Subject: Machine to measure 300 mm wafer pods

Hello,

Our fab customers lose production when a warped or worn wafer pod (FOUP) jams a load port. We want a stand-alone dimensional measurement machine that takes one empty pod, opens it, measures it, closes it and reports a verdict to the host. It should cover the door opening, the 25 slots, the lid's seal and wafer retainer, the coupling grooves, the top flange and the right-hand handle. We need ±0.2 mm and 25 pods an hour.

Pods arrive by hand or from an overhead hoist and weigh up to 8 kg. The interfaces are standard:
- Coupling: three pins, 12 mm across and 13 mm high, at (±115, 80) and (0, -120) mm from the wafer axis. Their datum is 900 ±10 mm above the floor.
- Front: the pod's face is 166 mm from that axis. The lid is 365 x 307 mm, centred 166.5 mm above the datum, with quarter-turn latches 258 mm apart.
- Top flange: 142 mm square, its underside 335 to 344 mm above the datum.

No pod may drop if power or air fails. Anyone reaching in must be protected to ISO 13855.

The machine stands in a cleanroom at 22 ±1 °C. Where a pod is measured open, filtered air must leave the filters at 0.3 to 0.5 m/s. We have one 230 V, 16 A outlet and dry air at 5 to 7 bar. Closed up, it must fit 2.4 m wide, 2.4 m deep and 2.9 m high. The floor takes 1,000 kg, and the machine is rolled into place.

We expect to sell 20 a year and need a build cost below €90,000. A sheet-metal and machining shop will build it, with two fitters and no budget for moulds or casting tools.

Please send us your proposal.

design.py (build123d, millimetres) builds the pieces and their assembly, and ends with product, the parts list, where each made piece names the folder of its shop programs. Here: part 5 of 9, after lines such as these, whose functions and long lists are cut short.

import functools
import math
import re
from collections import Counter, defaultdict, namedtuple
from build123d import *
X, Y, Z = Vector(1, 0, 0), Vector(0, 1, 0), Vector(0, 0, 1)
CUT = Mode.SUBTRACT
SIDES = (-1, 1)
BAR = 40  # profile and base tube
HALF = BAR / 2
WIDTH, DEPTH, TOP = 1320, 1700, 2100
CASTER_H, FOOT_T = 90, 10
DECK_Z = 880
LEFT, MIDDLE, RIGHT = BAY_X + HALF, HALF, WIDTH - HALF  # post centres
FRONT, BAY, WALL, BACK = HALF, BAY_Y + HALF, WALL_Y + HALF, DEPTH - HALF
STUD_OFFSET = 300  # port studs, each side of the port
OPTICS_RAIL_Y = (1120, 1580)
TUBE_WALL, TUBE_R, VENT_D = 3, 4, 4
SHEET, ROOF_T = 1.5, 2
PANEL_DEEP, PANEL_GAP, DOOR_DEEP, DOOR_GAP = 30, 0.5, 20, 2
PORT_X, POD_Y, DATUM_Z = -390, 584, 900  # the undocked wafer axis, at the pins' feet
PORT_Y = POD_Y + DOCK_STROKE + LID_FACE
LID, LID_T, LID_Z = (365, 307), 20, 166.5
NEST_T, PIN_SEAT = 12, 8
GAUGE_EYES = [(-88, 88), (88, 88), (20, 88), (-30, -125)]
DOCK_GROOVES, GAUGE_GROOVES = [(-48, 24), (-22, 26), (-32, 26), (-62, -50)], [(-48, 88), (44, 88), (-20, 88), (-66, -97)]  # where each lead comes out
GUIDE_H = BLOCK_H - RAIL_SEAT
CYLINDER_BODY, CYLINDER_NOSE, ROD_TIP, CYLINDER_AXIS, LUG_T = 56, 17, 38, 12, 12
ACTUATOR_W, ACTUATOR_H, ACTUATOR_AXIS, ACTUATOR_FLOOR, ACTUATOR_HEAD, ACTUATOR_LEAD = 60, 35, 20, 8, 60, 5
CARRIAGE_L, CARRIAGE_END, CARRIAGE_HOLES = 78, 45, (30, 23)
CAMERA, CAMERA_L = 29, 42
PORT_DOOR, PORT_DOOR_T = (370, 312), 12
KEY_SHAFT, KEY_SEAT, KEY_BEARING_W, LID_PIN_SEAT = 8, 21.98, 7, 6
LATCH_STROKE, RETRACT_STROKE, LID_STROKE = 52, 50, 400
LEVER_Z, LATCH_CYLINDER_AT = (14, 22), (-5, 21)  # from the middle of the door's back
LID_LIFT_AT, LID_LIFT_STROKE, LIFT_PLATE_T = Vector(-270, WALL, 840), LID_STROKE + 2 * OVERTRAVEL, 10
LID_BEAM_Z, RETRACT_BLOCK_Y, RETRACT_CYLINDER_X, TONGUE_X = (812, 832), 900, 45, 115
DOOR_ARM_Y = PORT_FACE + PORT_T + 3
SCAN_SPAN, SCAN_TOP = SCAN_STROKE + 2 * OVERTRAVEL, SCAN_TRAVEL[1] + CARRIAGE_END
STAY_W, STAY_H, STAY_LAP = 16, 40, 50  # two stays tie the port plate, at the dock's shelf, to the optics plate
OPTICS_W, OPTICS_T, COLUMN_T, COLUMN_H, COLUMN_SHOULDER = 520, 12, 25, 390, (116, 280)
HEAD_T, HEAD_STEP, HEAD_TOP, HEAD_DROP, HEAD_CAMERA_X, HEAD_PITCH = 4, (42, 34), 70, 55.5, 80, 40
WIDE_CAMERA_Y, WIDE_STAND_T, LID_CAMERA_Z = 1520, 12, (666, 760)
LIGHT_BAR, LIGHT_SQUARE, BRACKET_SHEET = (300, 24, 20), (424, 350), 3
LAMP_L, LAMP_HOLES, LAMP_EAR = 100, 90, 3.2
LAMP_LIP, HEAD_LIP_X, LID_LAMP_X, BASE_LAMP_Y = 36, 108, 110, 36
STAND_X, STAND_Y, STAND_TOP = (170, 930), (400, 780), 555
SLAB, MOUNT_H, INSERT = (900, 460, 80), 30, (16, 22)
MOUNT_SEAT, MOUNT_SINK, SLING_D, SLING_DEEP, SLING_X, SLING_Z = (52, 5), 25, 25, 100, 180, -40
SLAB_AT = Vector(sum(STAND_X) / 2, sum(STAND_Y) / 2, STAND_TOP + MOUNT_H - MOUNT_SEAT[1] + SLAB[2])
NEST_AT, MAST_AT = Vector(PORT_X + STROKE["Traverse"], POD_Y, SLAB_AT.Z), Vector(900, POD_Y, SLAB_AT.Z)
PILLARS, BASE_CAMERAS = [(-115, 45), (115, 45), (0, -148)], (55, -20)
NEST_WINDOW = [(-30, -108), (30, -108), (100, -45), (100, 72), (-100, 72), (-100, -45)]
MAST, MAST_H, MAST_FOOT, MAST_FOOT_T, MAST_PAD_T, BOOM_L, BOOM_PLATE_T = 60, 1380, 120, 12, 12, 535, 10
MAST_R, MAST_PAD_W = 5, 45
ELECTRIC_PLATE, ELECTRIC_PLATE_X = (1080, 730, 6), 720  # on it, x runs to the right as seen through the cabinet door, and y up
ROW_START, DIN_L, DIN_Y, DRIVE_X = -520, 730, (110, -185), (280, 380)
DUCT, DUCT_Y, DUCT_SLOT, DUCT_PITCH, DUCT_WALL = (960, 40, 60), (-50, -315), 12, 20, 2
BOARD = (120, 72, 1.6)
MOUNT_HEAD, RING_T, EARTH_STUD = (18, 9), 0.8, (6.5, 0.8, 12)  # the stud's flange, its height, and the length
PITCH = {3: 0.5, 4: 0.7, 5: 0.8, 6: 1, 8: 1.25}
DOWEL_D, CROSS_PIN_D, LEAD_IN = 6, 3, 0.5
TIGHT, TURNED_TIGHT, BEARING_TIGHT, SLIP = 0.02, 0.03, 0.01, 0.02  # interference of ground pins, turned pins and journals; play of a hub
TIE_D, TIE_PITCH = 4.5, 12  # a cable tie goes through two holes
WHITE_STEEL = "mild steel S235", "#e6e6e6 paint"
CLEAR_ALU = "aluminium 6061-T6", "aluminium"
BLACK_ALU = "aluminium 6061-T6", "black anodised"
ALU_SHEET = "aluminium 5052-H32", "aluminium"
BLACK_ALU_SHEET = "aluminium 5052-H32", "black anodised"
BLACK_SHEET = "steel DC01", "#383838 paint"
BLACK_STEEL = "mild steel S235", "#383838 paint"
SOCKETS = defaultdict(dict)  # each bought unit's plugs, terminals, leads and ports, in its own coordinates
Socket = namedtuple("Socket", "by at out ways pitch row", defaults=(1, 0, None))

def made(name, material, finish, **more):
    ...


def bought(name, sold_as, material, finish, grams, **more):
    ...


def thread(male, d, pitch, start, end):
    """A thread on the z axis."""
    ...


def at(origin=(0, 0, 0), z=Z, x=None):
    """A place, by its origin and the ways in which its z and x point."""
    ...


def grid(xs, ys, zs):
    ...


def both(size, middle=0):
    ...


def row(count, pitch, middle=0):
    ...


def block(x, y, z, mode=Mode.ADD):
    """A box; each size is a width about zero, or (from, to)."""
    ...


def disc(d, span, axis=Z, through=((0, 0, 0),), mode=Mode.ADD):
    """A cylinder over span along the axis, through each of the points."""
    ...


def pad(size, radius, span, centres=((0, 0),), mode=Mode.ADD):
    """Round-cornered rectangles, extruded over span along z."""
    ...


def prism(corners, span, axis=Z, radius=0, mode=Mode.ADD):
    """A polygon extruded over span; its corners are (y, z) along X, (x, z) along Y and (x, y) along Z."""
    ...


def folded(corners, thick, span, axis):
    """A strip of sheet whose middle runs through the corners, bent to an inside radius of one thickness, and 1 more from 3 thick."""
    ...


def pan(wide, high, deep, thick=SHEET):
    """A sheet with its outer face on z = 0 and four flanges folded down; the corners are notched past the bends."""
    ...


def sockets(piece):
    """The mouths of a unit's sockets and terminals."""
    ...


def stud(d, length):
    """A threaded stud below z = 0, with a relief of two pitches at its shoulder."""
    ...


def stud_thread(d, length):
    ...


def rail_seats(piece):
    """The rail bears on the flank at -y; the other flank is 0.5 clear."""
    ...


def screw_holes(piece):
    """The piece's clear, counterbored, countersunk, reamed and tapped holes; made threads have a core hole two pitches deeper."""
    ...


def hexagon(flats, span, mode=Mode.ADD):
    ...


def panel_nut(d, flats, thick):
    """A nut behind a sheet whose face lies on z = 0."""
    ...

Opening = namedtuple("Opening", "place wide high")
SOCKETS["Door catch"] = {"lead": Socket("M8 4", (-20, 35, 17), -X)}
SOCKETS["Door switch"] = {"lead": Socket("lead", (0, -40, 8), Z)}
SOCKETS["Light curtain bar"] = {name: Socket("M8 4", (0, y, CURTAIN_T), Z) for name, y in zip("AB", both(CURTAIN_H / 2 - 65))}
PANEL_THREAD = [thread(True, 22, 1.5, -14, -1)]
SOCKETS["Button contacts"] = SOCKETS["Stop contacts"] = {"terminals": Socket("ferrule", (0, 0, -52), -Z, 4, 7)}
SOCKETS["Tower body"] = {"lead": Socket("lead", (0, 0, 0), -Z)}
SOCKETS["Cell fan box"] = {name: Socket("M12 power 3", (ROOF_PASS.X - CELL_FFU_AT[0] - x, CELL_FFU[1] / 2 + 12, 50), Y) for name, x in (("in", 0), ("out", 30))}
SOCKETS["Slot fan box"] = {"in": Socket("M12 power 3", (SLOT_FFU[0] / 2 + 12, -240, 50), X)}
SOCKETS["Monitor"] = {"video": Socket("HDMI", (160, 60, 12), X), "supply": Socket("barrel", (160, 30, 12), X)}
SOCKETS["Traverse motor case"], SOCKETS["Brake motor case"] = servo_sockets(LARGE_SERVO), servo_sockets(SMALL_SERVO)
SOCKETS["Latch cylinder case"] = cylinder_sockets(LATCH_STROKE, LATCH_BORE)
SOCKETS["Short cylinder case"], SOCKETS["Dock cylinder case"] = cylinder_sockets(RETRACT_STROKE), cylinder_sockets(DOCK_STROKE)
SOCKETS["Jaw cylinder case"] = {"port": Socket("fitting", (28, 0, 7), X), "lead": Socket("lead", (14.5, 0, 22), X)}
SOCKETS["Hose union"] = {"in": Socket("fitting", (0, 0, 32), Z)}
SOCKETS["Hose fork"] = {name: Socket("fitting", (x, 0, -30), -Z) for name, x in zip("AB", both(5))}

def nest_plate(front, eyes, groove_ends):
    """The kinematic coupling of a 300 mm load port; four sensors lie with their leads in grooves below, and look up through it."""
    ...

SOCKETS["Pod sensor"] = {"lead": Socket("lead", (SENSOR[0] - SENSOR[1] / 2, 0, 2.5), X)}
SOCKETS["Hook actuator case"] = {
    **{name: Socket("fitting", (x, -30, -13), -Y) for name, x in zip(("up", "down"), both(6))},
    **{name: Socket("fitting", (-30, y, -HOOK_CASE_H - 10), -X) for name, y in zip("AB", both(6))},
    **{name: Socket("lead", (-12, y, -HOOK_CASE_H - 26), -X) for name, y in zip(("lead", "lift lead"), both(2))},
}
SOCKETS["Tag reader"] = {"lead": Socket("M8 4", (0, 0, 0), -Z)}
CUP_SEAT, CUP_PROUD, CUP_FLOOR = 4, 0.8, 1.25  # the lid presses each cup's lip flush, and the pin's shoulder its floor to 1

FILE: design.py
LID_PIN, LID_PIN_NOSE, BARB, BARB_L, VACUUM_BORE = (9, 11), 1.5, (3.2, 3.8), (2.5, 3.5), 1.6
VACUUM_MOUTHS = {"in": (LID_PIN[0] / 2 - 0.7, 0, -1.4), "out": (0, 0, 0.5 - PORT_DOOR_T - sum(BARB_L))}
SOCKETS["Lid pin"] = {"barb": Socket("fitting", (0, 0, -PORT_DOOR_T - sum(BARB_L)), -Z)}


@made("Lid pin", "stainless steel 303", "stainless steel")
def make_lid_pin():  # the registration pin of a 300 mm port door, bored for vacuum
    tip = -PORT_DOOR_T - sum(BARB_L)
    with BuildPart() as pin:
        disc(LID_PIN[0], (1 - CUP_SEAT, LID_PIN[1]))
        chamfer(pin.edges().sort_by(Axis.Z)[-1], LID_PIN_NOSE)
        disc(LID_PIN_SEAT + TURNED_TIGHT, (-PORT_DOOR_T, 0))
        chamfer(pin.edges().sort_by(Axis.Z)[0], LEAD_IN)
        disc(BARB[0], (tip, 0))
        with Locations((0, 0, tip)):
            Cone(BARB[0] / 2, BARB[1] / 2, BARB_L[1], align=(Align.CENTER, Align.CENTER, Align.MIN))
        disc(VACUUM_BORE, (tip, -1), mode=CUT)
        disc(1.5, both(5), X, [(0, 0, -1.4)], CUT)
    return pin.part


@bought("Suction cup", "flat suction cup 28, centre hole 6, conductive silicone", "silicone", "black rubber", 2)
def make_suction_cup():
    with BuildPart() as cup:
        with BuildSketch(Plane.XZ):
            Polygon((3.01, -CUP_SEAT), (9, -CUP_SEAT), (14, CUP_PROUD), (11.5, CUP_PROUD), (7.5, CUP_FLOOR - CUP_SEAT), (3.01, CUP_FLOOR - CUP_SEAT), align=None)
        revolve(axis=Axis.Z)
    return cup.part


LATCH_COVER_Y, LATCH_COVER_H, LATCH_HOSES_X = (-52, 72), 38, LATCH_CYLINDER_AT[0] - (CYLINDER_BODY + LATCH_STROKE) / 2


@made("Latch cover", "aluminium 5052-H32", "black anodised")
def make_latch_cover():
    (low, high), foot, top = LATCH_COVER_Y, SHEET / 2, LATCH_COVER_H - SHEET / 2
    with BuildPart() as cover:
        folded([(low - 16, foot), (low, foot), (low, top), (high, top), (high, foot), (high + 16, foot)], SHEET, both(175), X)
        block(both(70, LATCH_HOSES_X), (LATCH_CYLINDER_AT[1] + 10, high + 16), (0, LATCH_COVER_H), CUT)  # the cylinder's fittings stand free
        screw_holes("Latch cover")
    return cover.part


@made("Door arm", *BLACK_ALU)
def make_door_arm():
    """Its origin is on the lid beam, under the front of its upright."""
    door, knee, top, foot = PORT_Y + PORT_DOOR_T - DOOR_ARM_Y, 88, 150, RETRACT_BLOCK_Y - DOOR_ARM_Y + 22
    with BuildPart() as arm:
        prism([(0, GUIDE_H), (foot, GUIDE_H), (foot, GUIDE_H + 12), (LUG_T, GUIDE_H + 12), (LUG_T, top), (door, top), (door, knee), (0, knee)], (-30, RETRACT_CYLINDER_X + 10), X)
        fillet(arm.edges().filter_by(Axis.X).sort_by_distance((0, LUG_T, GUIDE_H + 12))[0], 8.5)
        block((20, RETRACT_CYLINDER_X + 10), (0, foot), (GUIDE_H, GUIDE_H + 2), CUT)  # clears the cylinder's bracket
        block(both(10, RETRACT_CYLINDER_X), (0, LUG_T), (3, GUIDE_H + 2))
        screw_holes("Door arm")
    return arm.part


CARRIAGE_PLATE_X = (LID_LIFT_AT.X + ACTUATOR_H, LID_LIFT_AT.X + ACTUATOR_H + 12)


@made("Lid beam", *BLACK_ALU)
def make_lid_beam():
    """The hoses are tied to the tongue at its end, through a cross hole."""
    root, thick, (front, back) = CARRIAGE_PLATE_X[1], LID_BEAM_Z[1] - LID_BEAM_Z[0], both(10, RETRACT_BLOCK_Y - WALL)
    with BuildPart() as beam:
        prism([(root, -30), (-20, -88), (70, -88), (70, front), (TONGUE_X, front), (TONGUE_X, back), (70, back), (70, 58), (-20, 58), (root, 30)], (-thick, 0))
        fillet(beam.edges().filter_by(Axis.Z).group_by(Axis.X)[-2].filter_by_position(Axis.Y, front, back), 8.5)
        disc(TIE_D, (front, back), Y, [(TONGUE_X - 7, 0, -thick / 2)], CUT)
        rail_seats("Lid beam")
        screw_holes("Lid beam")
    return beam.part


@made("Carriage plate", *BLACK_ALU)
def make_carriage_plate():
    with BuildPart() as plate:
        block(CARRIAGE_PLATE_X, ACTUATOR_W, (-68, 0))
        screw_holes("Carriage plate")
    return plate.part


@made("Lid lift plate", *CLEAR_ALU)
def make_lid_lift_plate():
    with BuildPart() as plate:
        block((0, LID_LIFT_STROKE + 2 * CARRIAGE_END), ACTUATOR_W, (-LIFT_PLATE_T, 0))
        screw_holes("Lid lift plate")
    return plate.part


# ---------------------------------------------------------------- Optics

SOCKETS["Camera"] = {"net": Socket("RJ45", (-CAMERA_L / 2, 0, 18.5), -X)}
LIGHT_PLACES = [(at(way * side * size / 2, Z, along), side) for way, size, along in ((Y, LIGHT_SQUARE[1], -X), (X, LIGHT_SQUARE[0], Y)) for side in SIDES]
SOCKETS["Light bar"] = {"lead": Socket("lead", (-125, 0, 0), -Z)}
SOCKETS["Station lamp"] = {"lead": Socket("lead", (-30, LIGHT_BAR[1] / 2, 10), Y)}


@bought("Camera", "machine vision camera 5 MP, 29 x 29 x 42, GigE with PoE 3 W, with C-mount lens", "aluminium and glass", "black", 150)
def make_camera():
    """It stands on z = 0 and looks along x."""
    line = [(0, 0, CAMERA / 2)]
    with BuildPart() as camera:
        block(CAMERA_L, CAMERA, (0, CAMERA))
        chamfer(camera.edges().filter_by(Axis.X), 1.5)
        disc(24, (0, 57), X, line)
        for span in ((27, 36), (40, 57)):  # iris and focus rings
            disc(28, span, X, line)
        disc(22, (55, 57), X, line, CUT)
        sockets("Camera")
        screw_holes("Camera")
    return camera.part


@bought("Light bar", "LED bar light 300 x 24, white, 24 V 9 W", "aluminium", "black", 210)
def make_light_bar():
    with BuildPart() as bar:
        block(*LIGHT_BAR[:2], (0, LIGHT_BAR[2]))
        block(LIGHT_BAR[0] - 12, LIGHT_BAR[1] - 6, (LIGHT_BAR[2] - 1, LIGHT_BAR[2]), CUT)
        screw_holes("Light bar")
    return bar.part


@bought("Station lamp", "LED bar light 80 x 24 with mounting ears, white, 24 V 3 W", "aluminium", "black", 70)
def make_station_lamp():
    with BuildPart() as lamp:
        pad((LAMP_L, LIGHT_BAR[1]), 3, (0, LAMP_EAR))
        block(LAMP_L - 20, LIGHT_BAR[1], (0, LIGHT_BAR[2]))
        block(LAMP_L - 32, LIGHT_BAR[1] - 6, (LIGHT_BAR[2] - 1, LIGHT_BAR[2]), CUT)
        screw_holes("Station lamp")
    return lamp.part


@made("Light frame", *BLACK_ALU_SHEET)
def make_light_frame():
    with BuildPart() as frame:
        pad((2 * STUD_OFFSET + BAR, LIGHT_SQUARE[1] + LIGHT_BAR[1]), 5, (-BRACKET_SHEET, 0))
        pad([v - LIGHT_BAR[1] for v in LIGHT_SQUARE], 5, (-BRACKET_SHEET, 0), mode=CUT)
        pad((26, 60), 5, (-BRACKET_SHEET, 0), [(LID_LIFT_AT.X + ACTUATOR_AXIS, -77)], CUT)  # for the lid motor's plugs
        for place, inward in LIGHT_PLACES:  # each bar's lead is laid into a notch
            with Locations(place * Pos(SOCKETS["Light bar"]["lead"].at) * Pos(0, inward * 8)):
                Box(8, LIGHT_BAR[1], 2 * BRACKET_SHEET, mode=CUT)
        screw_holes("Light frame")
    return frame.part


@made("Optics plate", *BLACK_ALU)
def make_optics_plate():
    with BuildPart() as plate:
        pad((OPTICS_W, OPTICS_RAIL_Y[1] - OPTICS_RAIL_Y[0] + BAR + STAY_LAP), 8, (0, OPTICS_T), [(0, -STAY_LAP / 2)])
        pad((220, 300), 20, (0, OPTICS_T), [(0, -40)], CUT)  # lets the clean air down
        screw_holes("Optics plate")
    return plate.part


@made("Scan column", *BLACK_ALU)
def make_scan_column():
    with BuildPart() as column:
        block((-COLUMN_T, 0), ACTUATOR_W, (0, COLUMN_H))
        block((-COLUMN_T, 0), COLUMN_SHOULDER[0], (0, COLUMN_SHOULDER[1]))
        fillet(column.edges().filter_by(Axis.X).group_by(Axis.Z)[1].filter_by_position(Axis.Y, *both(ACTUATOR_W / 2)), 8.5)
        screw_holes("Scan column")
    return column.part


def camera_head(piece, lip=0):
    """An angle on the carriage. Its top steps forward to widen the cables' loop; a lip at its front carries a lamp."""
    shelf, front = -HEAD_DROP - HEAD_T / 2, HEAD_LIP_X - HEAD_T / 2
    with BuildPart() as head:
        folded([(HEAD_STEP[0], HEAD_TOP), HEAD_STEP, (HEAD_T / 2, HEAD_STEP[1]), (HEAD_T / 2, shelf),
                (front, shelf), *([(front, -HEAD_DROP - lip)] if lip else [])], HEAD_T, both(1.5 * HEAD_PITCH), Y)
        screw_holes(piece)
    return head.part


@made("Slot camera head", *BLACK_ALU_SHEET)
def make_slot_camera_head():
    return camera_head("Slot camera head")


@made("Side camera head", *BLACK_ALU_SHEET)
def make_side_camera_head():
    return camera_head("Side camera head", LAMP_LIP)


WIDE_CAMERA_H, BASE_CAMERA_H = DATUM_Z + LID_Z - DECK_Z - OPTICS_T, 75


@made("Wide camera stand", *BLACK_ALU_SHEET)
def make_wide_camera_stand():
    """A solid post, whose first resonance lies far above the fans' 23 Hz; the camera's axis is over the origin."""
    with BuildPart() as stand:
        block((-CAMERA / 2 - WIDE_STAND_T, -CAMERA / 2), 50, (0, WIDE_CAMERA_H + 22))
        screw_holes("Wide camera stand")
    return stand.part


@made("Base camera stand", *BLACK_ALU_SHEET)
def make_base_camera_stand():
    side, top = BASE_CAMERAS[0] + (CAMERA + BRACKET_SHEET) / 2, BASE_CAMERA_H + 22
    with BuildPart() as stand:
        folded([(-side, top), (-side, BRACKET_SHEET / 2), (side, BRACKET_SHEET / 2), (side, top)], BRACKET_SHEET, both(20), Y)
        pad((LAMP_L + 4, BASE_LAMP_Y + 14), 3, (0, BRACKET_SHEET), [(0, BASE_LAMP_Y / 2 + 7)])
        screw_holes("Base camera stand")
    return stand.part


@made("Lid camera plate", *BLACK_ALU_SHEET)
def make_lid_camera_plate():
    middle = BRACKET_SHEET / 2
    with BuildPart() as plate:
        folded([(-HALF, middle), (LID_LAMP_X - middle, middle), (LID_LAMP_X - middle, LAMP_LIP)], BRACKET_SHEET, both(70), Y)
        screw_holes("Lid camera plate")
    return plate.part


# ---------------------------------------------------------------- Gauge cell

MAST_BOLTS = [MAST_AT + p for p in grid(both(MAST_FOOT / 2 - 13), both(MAST_FOOT / 2 - 13), 0)]
STAND_BOLTS = [NEST_AT + p for p in grid(both(22), BASE_CAMERAS[1], 0)]
PILLAR_FEET = [NEST_AT + Vector(p) for p in PILLARS]
SLAB_INSERTS = [p - SLAB_AT for p in MAST_BOLTS + STAND_BOLTS + PILLAR_FEET]
SLAB_MOUNTS = [p - SLAB_AT for p in grid(STAND_X, STAND_Y, SLAB_AT.Z)]
PILLAR_D, PILLAR_H, PILLAR_STUD = 30, DATUM_Z - NEST_T - SLAB_AT.Z, (8, 14)
CELL_DECK = Opening(Pos(WIDTH / 2, (FRONT + WALL) / 2, DECK_Z), RIGHT - MIDDLE - BAR, WALL - FRONT - BAR)


@made("Stand pad", *WHITE_STEEL)
def make_stand_pad():
    with BuildPart() as plate:
        pad((60, 60), 5, (-FOOT_T, 0))
        screw_holes("Stand pad")
    return plate.part


@bought("Slab mount", "bonded anti-vibration mount 50 x 30, M8 stud below and M8 thread above, 60 kg", "rubber and steel", "black rubber", 110, threads=[thread(True, 8, 1.25, -10, 0)])
def make_slab_mount():
    with BuildPart() as mount:
        disc(44, (0, MOUNT_H))
        for span in ((0, 3), (MOUNT_H - 3, MOUNT_H)):
            disc(50, span)
        disc(8, (-10, 0))
        screw_holes("Slab mount")
    return mount.part


@made("Gauge slab", "granite", "black granite")
def make_gauge_slab():
    with BuildPart() as slab:
        block(*SLAB[:2], (-SLAB[2], 0))
        with Locations(*SLAB_INSERTS):
            Hole(INSERT[0] / 2, INSERT[1])
        disc(MOUNT_SEAT[0], (-SLAB[2], MOUNT_SEAT[1] - SLAB[2]), through=SLAB_MOUNTS, mode=CUT)
        for side in SIDES:  # for four lifting pins
            disc(SLING_D, (side * SLAB[1] / 2, side * (SLAB[1] / 2 - SLING_DEEP)), Y, grid(both(SLING_X), 0, SLING_Z), CUT)
        screw_holes("Gauge slab")
    return slab.part


@bought("Slab insert", "glue-in threaded insert M8, 16 x 22, stainless", "stainless steel", "stainless steel", 25)
def make_slab_insert():
    with BuildPart() as insert:
        disc(INSERT[0] - 0.1, (-INSERT[1], 0))
        screw_holes("Slab insert")
    return insert.part


@made("Nest pillar", "stainless steel 303", "stainless steel", threads=[stud_thread(*PILLAR_STUD)])
def make_nest_pillar():
    with BuildPart() as pillar:
        disc(PILLAR_D, (0, PILLAR_H))
        chamfer(pillar.edges().filter_by(GeomType.CIRCLE), 1)
        stud(*PILLAR_STUD)
        disc(6, both(PILLAR_D / 2), X, [(0, 0, 30)], CUT)  # for a tommy bar
        screw_holes("Nest pillar")
    return pillar.part


@made("Gauge nest", *BLACK_ALU)
def make_gauge_nest():
    with BuildPart() as plate:
        nest_plate(PILLARS[2][1] - 20, GAUGE_EYES, GAUGE_GROOVES)
        prism(NEST_WINDOW, (-NEST_T, 0), radius=6, mode=CUT)  # the base cameras see the hold-down slot and the inner ends of all three grooves
        screw_holes("Gauge nest")
    return plate.part


def mast_section(length):
    pad((MAST, MAST), MAST_R, (0, length))
    pad((MAST - 2 * TUBE_WALL, MAST - 2 * TUBE_WALL), MAST_R - TUBE_WALL, (0, length), mode=CUT)


@made("Mast tube", *BLACK_STEEL)
def make_mast_tube():
    with BuildPart() as bar:
        mast_section(MAST_H - MAST_FOOT_T)
        screw_holes("Mast tube")
    return bar.part


@made("Boom tube", *BLACK_STEEL)
def make_boom_tube():
    with BuildPart() as bar:
        mast_section(BOOM_L)
        screw_holes("Boom tube")
    return bar.part


@made("Mast foot", *BLACK_STEEL)
def make_mast_foot():
    with BuildPart() as plate:
        pad((MAST_FOOT, MAST_FOOT), 8, (0, MAST_FOOT_T))
        screw_holes("Mast foot")
    return plate.part


@made("Mast pad", *BLACK_STEEL)
def make_mast_pad():
    with BuildPart() as plate:
        block((0, SCAN_SPAN + 2 * CARRIAGE_END), MAST_PAD_W, (-MAST_PAD_T, 0))
        screw_holes("Mast pad")
    return plate.part


@made("Boom plate", *BLACK_STEEL)
def make_boom_plate():
    with BuildPart() as plate:
        pad((116, 70), 4, (-BOOM_PLATE_T, 0), [(23, 0)])
        screw_holes("Boom plate")
    return plate.part


@made("Cell deck", *BLACK_SHEET)
def make_cell_deck():
    nest, mast = (p - CELL_DECK.place.position for p in (NEST_AT, MAST_AT))
    with BuildPart() as deck:
        pan(CELL_DECK.wide - 2 * PANEL_GAP, CELL_DECK.high - 2 * PANEL_GAP, PANEL_DEEP)
        pad((290, 285), 10, (-SHEET, 0), [(nest.X, nest.Y - 32)], CUT)
        pad((MAST_FOOT + 10, MAST_FOOT + 10), 10, (-SHEET, 0), [(mast.X, mast.Y)], CUT)
        pad((200, 8), 3.9, (-SHEET, 0), grid(row(5, 230), row(6, 36, -260) + row(3, 36, 340), 0), CUT)  # clean air leaves here
        screw_holes("Cell deck")
    return deck.part


# ---------------------------------------------------------------- Electrics and air


@made("Electric plate", *ALU_SHEET)
def make_electric_plate():
    with BuildPart() as plate:
        pad(ELECTRIC_PLATE[:2], 5, (-ELECTRIC_PLATE[2], 0))
        screw_holes("Electric plate")
    return plate.part


@bought("DIN rail", "top-hat rail 35 x 7.5 to EN 60715, 730 long", "steel", "zinc steel", 260)
def make_din_rail():
    flank = [(13.5, 0), (13.5, 6.5), (17.5, 6.5), (17.5, 7.5), (12.5, 7.5), (12.5, 1)]
    with BuildPart() as rail:
        prism([*flank, *[(-y, z) for y, z in flank[::-1]]], both(DIN_L / 2), X)
        screw_holes("DIN rail")
    return rail.part


@bought("Wire duct", "slotted wiring duct 40 x 60, 960 long", "PVC", "grey plastic", 330)
def make_wire_duct():
    length, wide, high = DUCT
    with BuildPart() as duct:
        block(length, wide, (0, high))
        block(length, wide - 2 * DUCT_WALL, (DUCT_WALL, high), CUT)
        for side in SIDES:  # the lid snaps into these grooves
            block(length, both(0.6, side * wide / 2), (high - 5, high - 3), CUT)
        with Locations((0, 0, high)), GridLocations(DUCT_PITCH, 1, length // DUCT_PITCH - 1, 1):
            Box(DUCT_SLOT, wide, 2 * (high - 10), mode=CUT)
        screw_holes("Wire duct")
    return duct.part


@bought("Duct lid", "lid for a wiring duct 40 wide, 960 long", "PVC", "grey plastic", 100)
def make_duct_lid():
    length, wide, high = DUCT
    flank = [(wide / 2, high), (wide / 2, high - 3), (wide / 2 - 0.6, high - 3), (wide / 2, high - 5), (wide / 2 + 1.2, high - 5), (wide / 2 + 1.2, high + 1.5)]
    with BuildPart() as lid:
        prism([*flank, *[(-y, z) for y, z in flank[::-1]]], both(length / 2), X)
    return lid.part


# Width, height and depth
DIN_SIZE = {
    "End stop": (10, 46, 35), "Mains terminals": (96, 58, 48), "Main breaker": (36, 85, 74), "Mains filter": (50, 95, 80), "Drive breaker": (36, 85, 74),
    "Branch breaker": (18, 85, 74), "Contactor": (45, 78, 92), "Power supply": (85, 125, 134), "Safety controller": (120, 100, 110), "Fuse block": (120, 80, 85),
    "Controller": (180, 100, 90), "Network switch": (100, 150, 125), "Computer": (180, 160, 190), "Board carrier": (BOARD[0], 78, 24), "Servo drive": (85, 160, 195),
}


def terminals(piece, side, z, by, places, ways=1, pitch=0):
    """Sockets of one kind in a device's top (side 1) or bottom (-1); places: the x of each, by its name."""
    for name, x in places.items():
        SOCKETS[piece][name] = Socket(f"{by} {ways}" if by.startswith("pluggable") else by, (x, side * DIN_SIZE[piece][1] / 2, z), Y * side, ways, pitch)


def spaced(names, pitch):
    return dict(zip(names, row(len(names), pitch)))


def enter_terminals():
    for piece, inlet, poles in (("Main breaker", -1, 2), ("Drive breaker", 1, 2), ("Branch breaker", 1, 1), ("Contactor", 1, 2)):
        terminals(piece, inlet, 40, "ferrule", {"in": 0}, poles, 18)
        terminals(piece, -inlet, 40, "ferrule", {"out": 0}, poles, 18)
    terminals("Contactor", 1, 24, "ferrule", spaced(["coil", "mirror"], 20), 2, 8)
    for piece, top, bottom in (("Mains filter", "in", "out"), ("Power supply", "out", "in")):
        terminals(piece, 1, 40, "ferrule", {top: 0}, 2, 10)
        terminals(piece, -1, 40, "ferrule", {bottom: 0}, 3, 10)
    for side, name in zip(SIDES, ("below", "above")):
        terminals("Mains terminals", side, 25, "ferrule", spaced([f"{group} {name}" for group in ("fans", "L", "N", "PE")], 24), 4, 6)
    terminals("Mains terminals", -1, 15, "ferrule", {"bonds": 36}, 4, 6)
    terminals("Fuse block", 1, 25, "ferrule", spaced(["computer", "controller", "lamps", "switch", "drive 1", "drive 2"], DUCT_PITCH), 2, 7)
    terminals("Fuse block", 1, 45, "ferrule", spaced(["safety", "monitor", "spare 1", "fan", "spare 2", "in"], DUCT_PITCH), 2, 7)
    terminals("Safety controller", 1, 25, "pluggable 3.81", spaced(["stop", "door 1", "door 2", "door 3", "bay door", "curtain 1"], DUCT_PITCH), 4)
    terminals("Safety controller", 1, 47, "pluggable 3.81", spaced(["supply", "valves", "coil", "mirror", "torque off", "curtain 2"], DUCT_PITCH), 4)
    terminals("Computer", -1, 25, "RJ45", {"cameras": 60, "net": 20})
    terminals("Computer", -1, 47, "RJ45", {"host": 40})
    terminals("Computer", -1, 25, "HDMI", {"video": -20})
    terminals("Controller", -1, 25, "RJ45", {"net": -60, "bus": 60})
    for name, x, ways in (("state", -80, 2), ("tower", -40, 5), ("buttons", 0, 12), ("strobe", 60, 9)):
        terminals("Controller", -1, 47, "pluggable 3.81", {name: x}, ways)
    for piece, x in (("Computer", -60), ("Controller", -20), ("Network switch", 20)):
        terminals(piece, -1, 25, "pluggable 5.08", {"supply": x}, 2)
    terminals("Network switch", -1, 25, "RJ45", {"uplink": -20})
    for k, z in enumerate(row(4, 22, 58)):
        terminals("Network switch", 1, z, "RJ45", spaced([f"port {4 * k + n}" for n in range(1, 5)], 22))
    terminals("Servo drive", -1, 25, "pluggable 5.08", {"mains": -20}, 6)
    terminals("Servo drive", -1, 25, "pluggable 3.81", {"logic": 20}, 4)
    terminals("Servo drive", -1, 48, "RJ45", spaced(["bus in", "bus out"], 40))
    for name, by, z in (("power", "Micro-Fit 2x3", 40), ("encoder", "Micro-Fit 2x2", 60)):
        terminals("Servo drive", 1, z, by, spaced([f"{name} {n}" for n in (1, 2, 3)], 24))


enter_terminals()


def din_device(piece, stepped=True):
    """A case whose lips take a 35 mm rail."""
    wide, high, deep = DIN_SIZE[piece]
    with BuildPart() as device:
        block(wide, high, (4, round(0.7 * deep) if stepped else deep))
        block(wide, high - 30, (8, deep))
        block(wide, 35.2, (6.4, 7.6), CUT)
        block(wide, 32, (4, 7), CUT)
        sockets(piece)
    return device.part


@bought("End stop", "screw end clamp for a 35 mm rail", "PA66", "grey plastic", 12)
def make_end_stop():
    return din_device("End stop", stepped=False)


@bought("Mains terminals", "rail terminal strip of 4 mm2: four through ways, four bridged ways each for L and N, and two decks for earth", "PA66", "grey plastic", 190)
def make_mains_terminals():
    return din_device("Mains terminals")


@bought("Fuse block", "electronic fuse block 24 V with 0 V terminals, 11 circuits, each set from 1 to 6 A", "PA66", "grey plastic", 220)
def make_fuse_block():
    return din_device("Fuse block")


@bought("Main breaker", "residual current breaker 2-pole C16 230 V, 30 mA", "PA66", "light grey plastic", 220)
def make_main_breaker():
    return din_device("Main breaker")


@bought("Drive breaker", "miniature circuit breaker 2-pole C10 230 V", "PA66", "light grey plastic", 200)
def make_drive_breaker():
    return din_device("Drive breaker")


@bought("Branch breaker", "miniature circuit breaker 1-pole C6 230 V", "PA66", "light grey plastic", 100)
def make_branch_breaker():
    return din_device("Branch breaker")


@bought("Mains filter", "rail mains filter 230 V 16 A", "steel", "zinc steel", 450)
def make_mains_filter():
    return din_device("Mains filter")


@bought("Contactor", "safety contactor 3-pole 12 A with mirror contact, coil 24 V", "PA66", "dark grey plastic", 340)
def make_contactor():
    return din_device("Contactor")


@bought("Power supply", "rail power supply 230 V to 24 V 20 A, 480 W", "aluminium", "aluminium", 1500)
def make_power_supply():
    return din_device("Power supply")


@bought("Safety controller", "safety controller for stop button, light curtain and doors, 8 ms, with off-delayed contactor outputs, 24 V 4 W", "PA66", "yellow plastic", 300)
def make_safety_controller():
    return din_device("Safety controller")


@bought("Controller", "motion PLC with fieldbus master, 8 inputs, 20 outputs, 24 V 12 W", "PC", "dark grey plastic", 500)
def make_controller():
    return din_device("Controller")


@bought("Network switch", "rail gigabit switch, 16 ports with PoE, 24 V 70 W", "aluminium", "black", 1200)
def make_network_switch():
    return din_device("Network switch", stepped=False)


@bought("Computer", "fanless rail-mounted vision computer, 24 V 90 W", "aluminium", "black", 3600)
def make_computer():
    return din_device("Computer", stepped=False)


BOARD_Z, BOARD_HEADERS = 18, {"J1": (-51.5, 24), "J2": (13.7, -27), "J3": (-11.2, 24), "J4": (34.5, 24)}  # supply, strobes, light bars, station lamps
SOCKETS["Light driver board"] = {name: Socket("board", (*place, 24), Z) for name, place in BOARD_HEADERS.items()}


@bought("Board carrier", "rail carrier profile for 72 mm boards, 120 long", "PVC", "green plastic", 70)
def make_board_carrier():
    with BuildPart() as carrier:
        add(din_device("Board carrier", stepped=False))
        block(BOARD[0], BOARD[1] - 3, (11, 24), CUT)
        block(BOARD[0], BOARD[1] + 0.2, (BOARD_Z, BOARD_Z + BOARD[2] + 0.1), CUT)
    return carrier.part


@made("Light driver board", "FR4", "green")
def make_light_driver_board():
    with BuildPart() as board:
        block(*BOARD[:2], (0, BOARD[2]))
    return board.part


@bought("Servo drive", "three-axis servo drive 230 V, 3 x 400 W, fieldbus, safe stop 1 and safe torque off with safe brake control", "PC and aluminium", "dark grey plastic", 1900)
def make_servo_drive():
    wide, high, deep = DIN_SIZE["Servo drive"]
    with BuildPart() as case:
        block(wide, high + 30, (0, 4))
        block(wide, high, (0, deep))
        block(36, (45, 62), (deep - 1, deep), CUT)  # display
        with Locations(*grid(0, both(high / 2), row(7, 16, 130))):
            Box(65, 4, 6, mode=CUT)
        sockets("Servo drive")
        screw_holes("Servo drive")
    return case.part


MAIN_SWITCH = "main isolator 2-pole 25 A 230 V, padlockable, centre mounting 22 mm"
SOCKETS["Isolator contacts"] = {name: Socket("ferrule", (0, y, -70), -Z, 2, 24) for name, y in zip(("in", "out"), both(22))}


@bought("Isolator plate", MAIN_SWITCH, "PA66", "yellow plastic", 40, threads=PANEL_THREAD)
def make_isolator_plate():
    with BuildPart() as plate:
        pad((66, 66), 5, (0, 8))
        disc(22, (-18, 0))
        disc(12.1, (-10, 8), mode=CUT)
    return plate.part


@bought("Isolator knob", MAIN_SWITCH, "PA66", "red plastic", 25)
def make_isolator_knob():
    with BuildPart() as knob:
        disc(12, (-9.9, 9))
        disc(54, (8.1, 16))
        pad((14, 54), 4, (15, 34))
    return knob.part


@bought("Isolator contacts", MAIN_SWITCH, "PA66", "grey plastic", 110)
def make_isolator_contacts():
    with BuildPart() as contacts:
        pad((48, 60), 3, (-70, -14))
        disc(22, (-18, -14), mode=CUT)
        sockets("Isolator contacts")
    return contacts.part


INLET_THREAD, INLET_HOLE = [thread(True, 20, 1.5, -12, 0)], 20.3
SOCKETS["Air inlet"] = {"out": Socket("fitting", (0, 0, -24), -Z)}


@bought("Mains gland", "cable gland M20 x 1.5 for cable 8 to 13", "PA66", "grey plastic", 12, threads=INLET_THREAD)
def make_mains_gland():
    with BuildPart() as gland:
        disc(22, (0, 26))
        fillet(gland.edges().sort_by(Axis.Z)[-1], 4)
        hexagon(24, (0, 5))
        hexagon(24, (9, 19))
        disc(20, (-12, 0))
        Hole(5.5)
    return gland.part


@bought("Air inlet", "bulkhead connector M20, G1/4 female to 8 mm hose", "brass", "chrome", 55, threads=[*INLET_THREAD, thread(False, 13.157, 1.337, 14, 2)])
def make_air_inlet():
    with BuildPart() as inlet:
        hexagon(24, (0, 14))
        disc(20, (-12, 0))
        disc(15, (-24, 0))
        with Locations((0, 0, 14)):
            CounterBoreHole(4, 13.157 / 2, 12)  # G1/4
    return inlet.part


@bought("Inlet nut", "lock nut M20 x 1.5", "brass", "chrome", 8, threads=[thread(False, 20, 1.5, -SHEET - 4, -SHEET)])
def make_inlet_nut():
    return panel_nut(20, 24, 4)


@bought("Earth stud", "weld stud ISO 13918 PT M5 x 12", "mild steel", "copper", 2, threads=[thread(True, 5, PITCH[5], *EARTH_STUD[1:])])
def make_earth_stud():
    flange, high, length = EARTH_STUD
    with BuildPart() as pin:
        disc(flange, (0, high))
        disc(5, (0, length))
    return pin.part
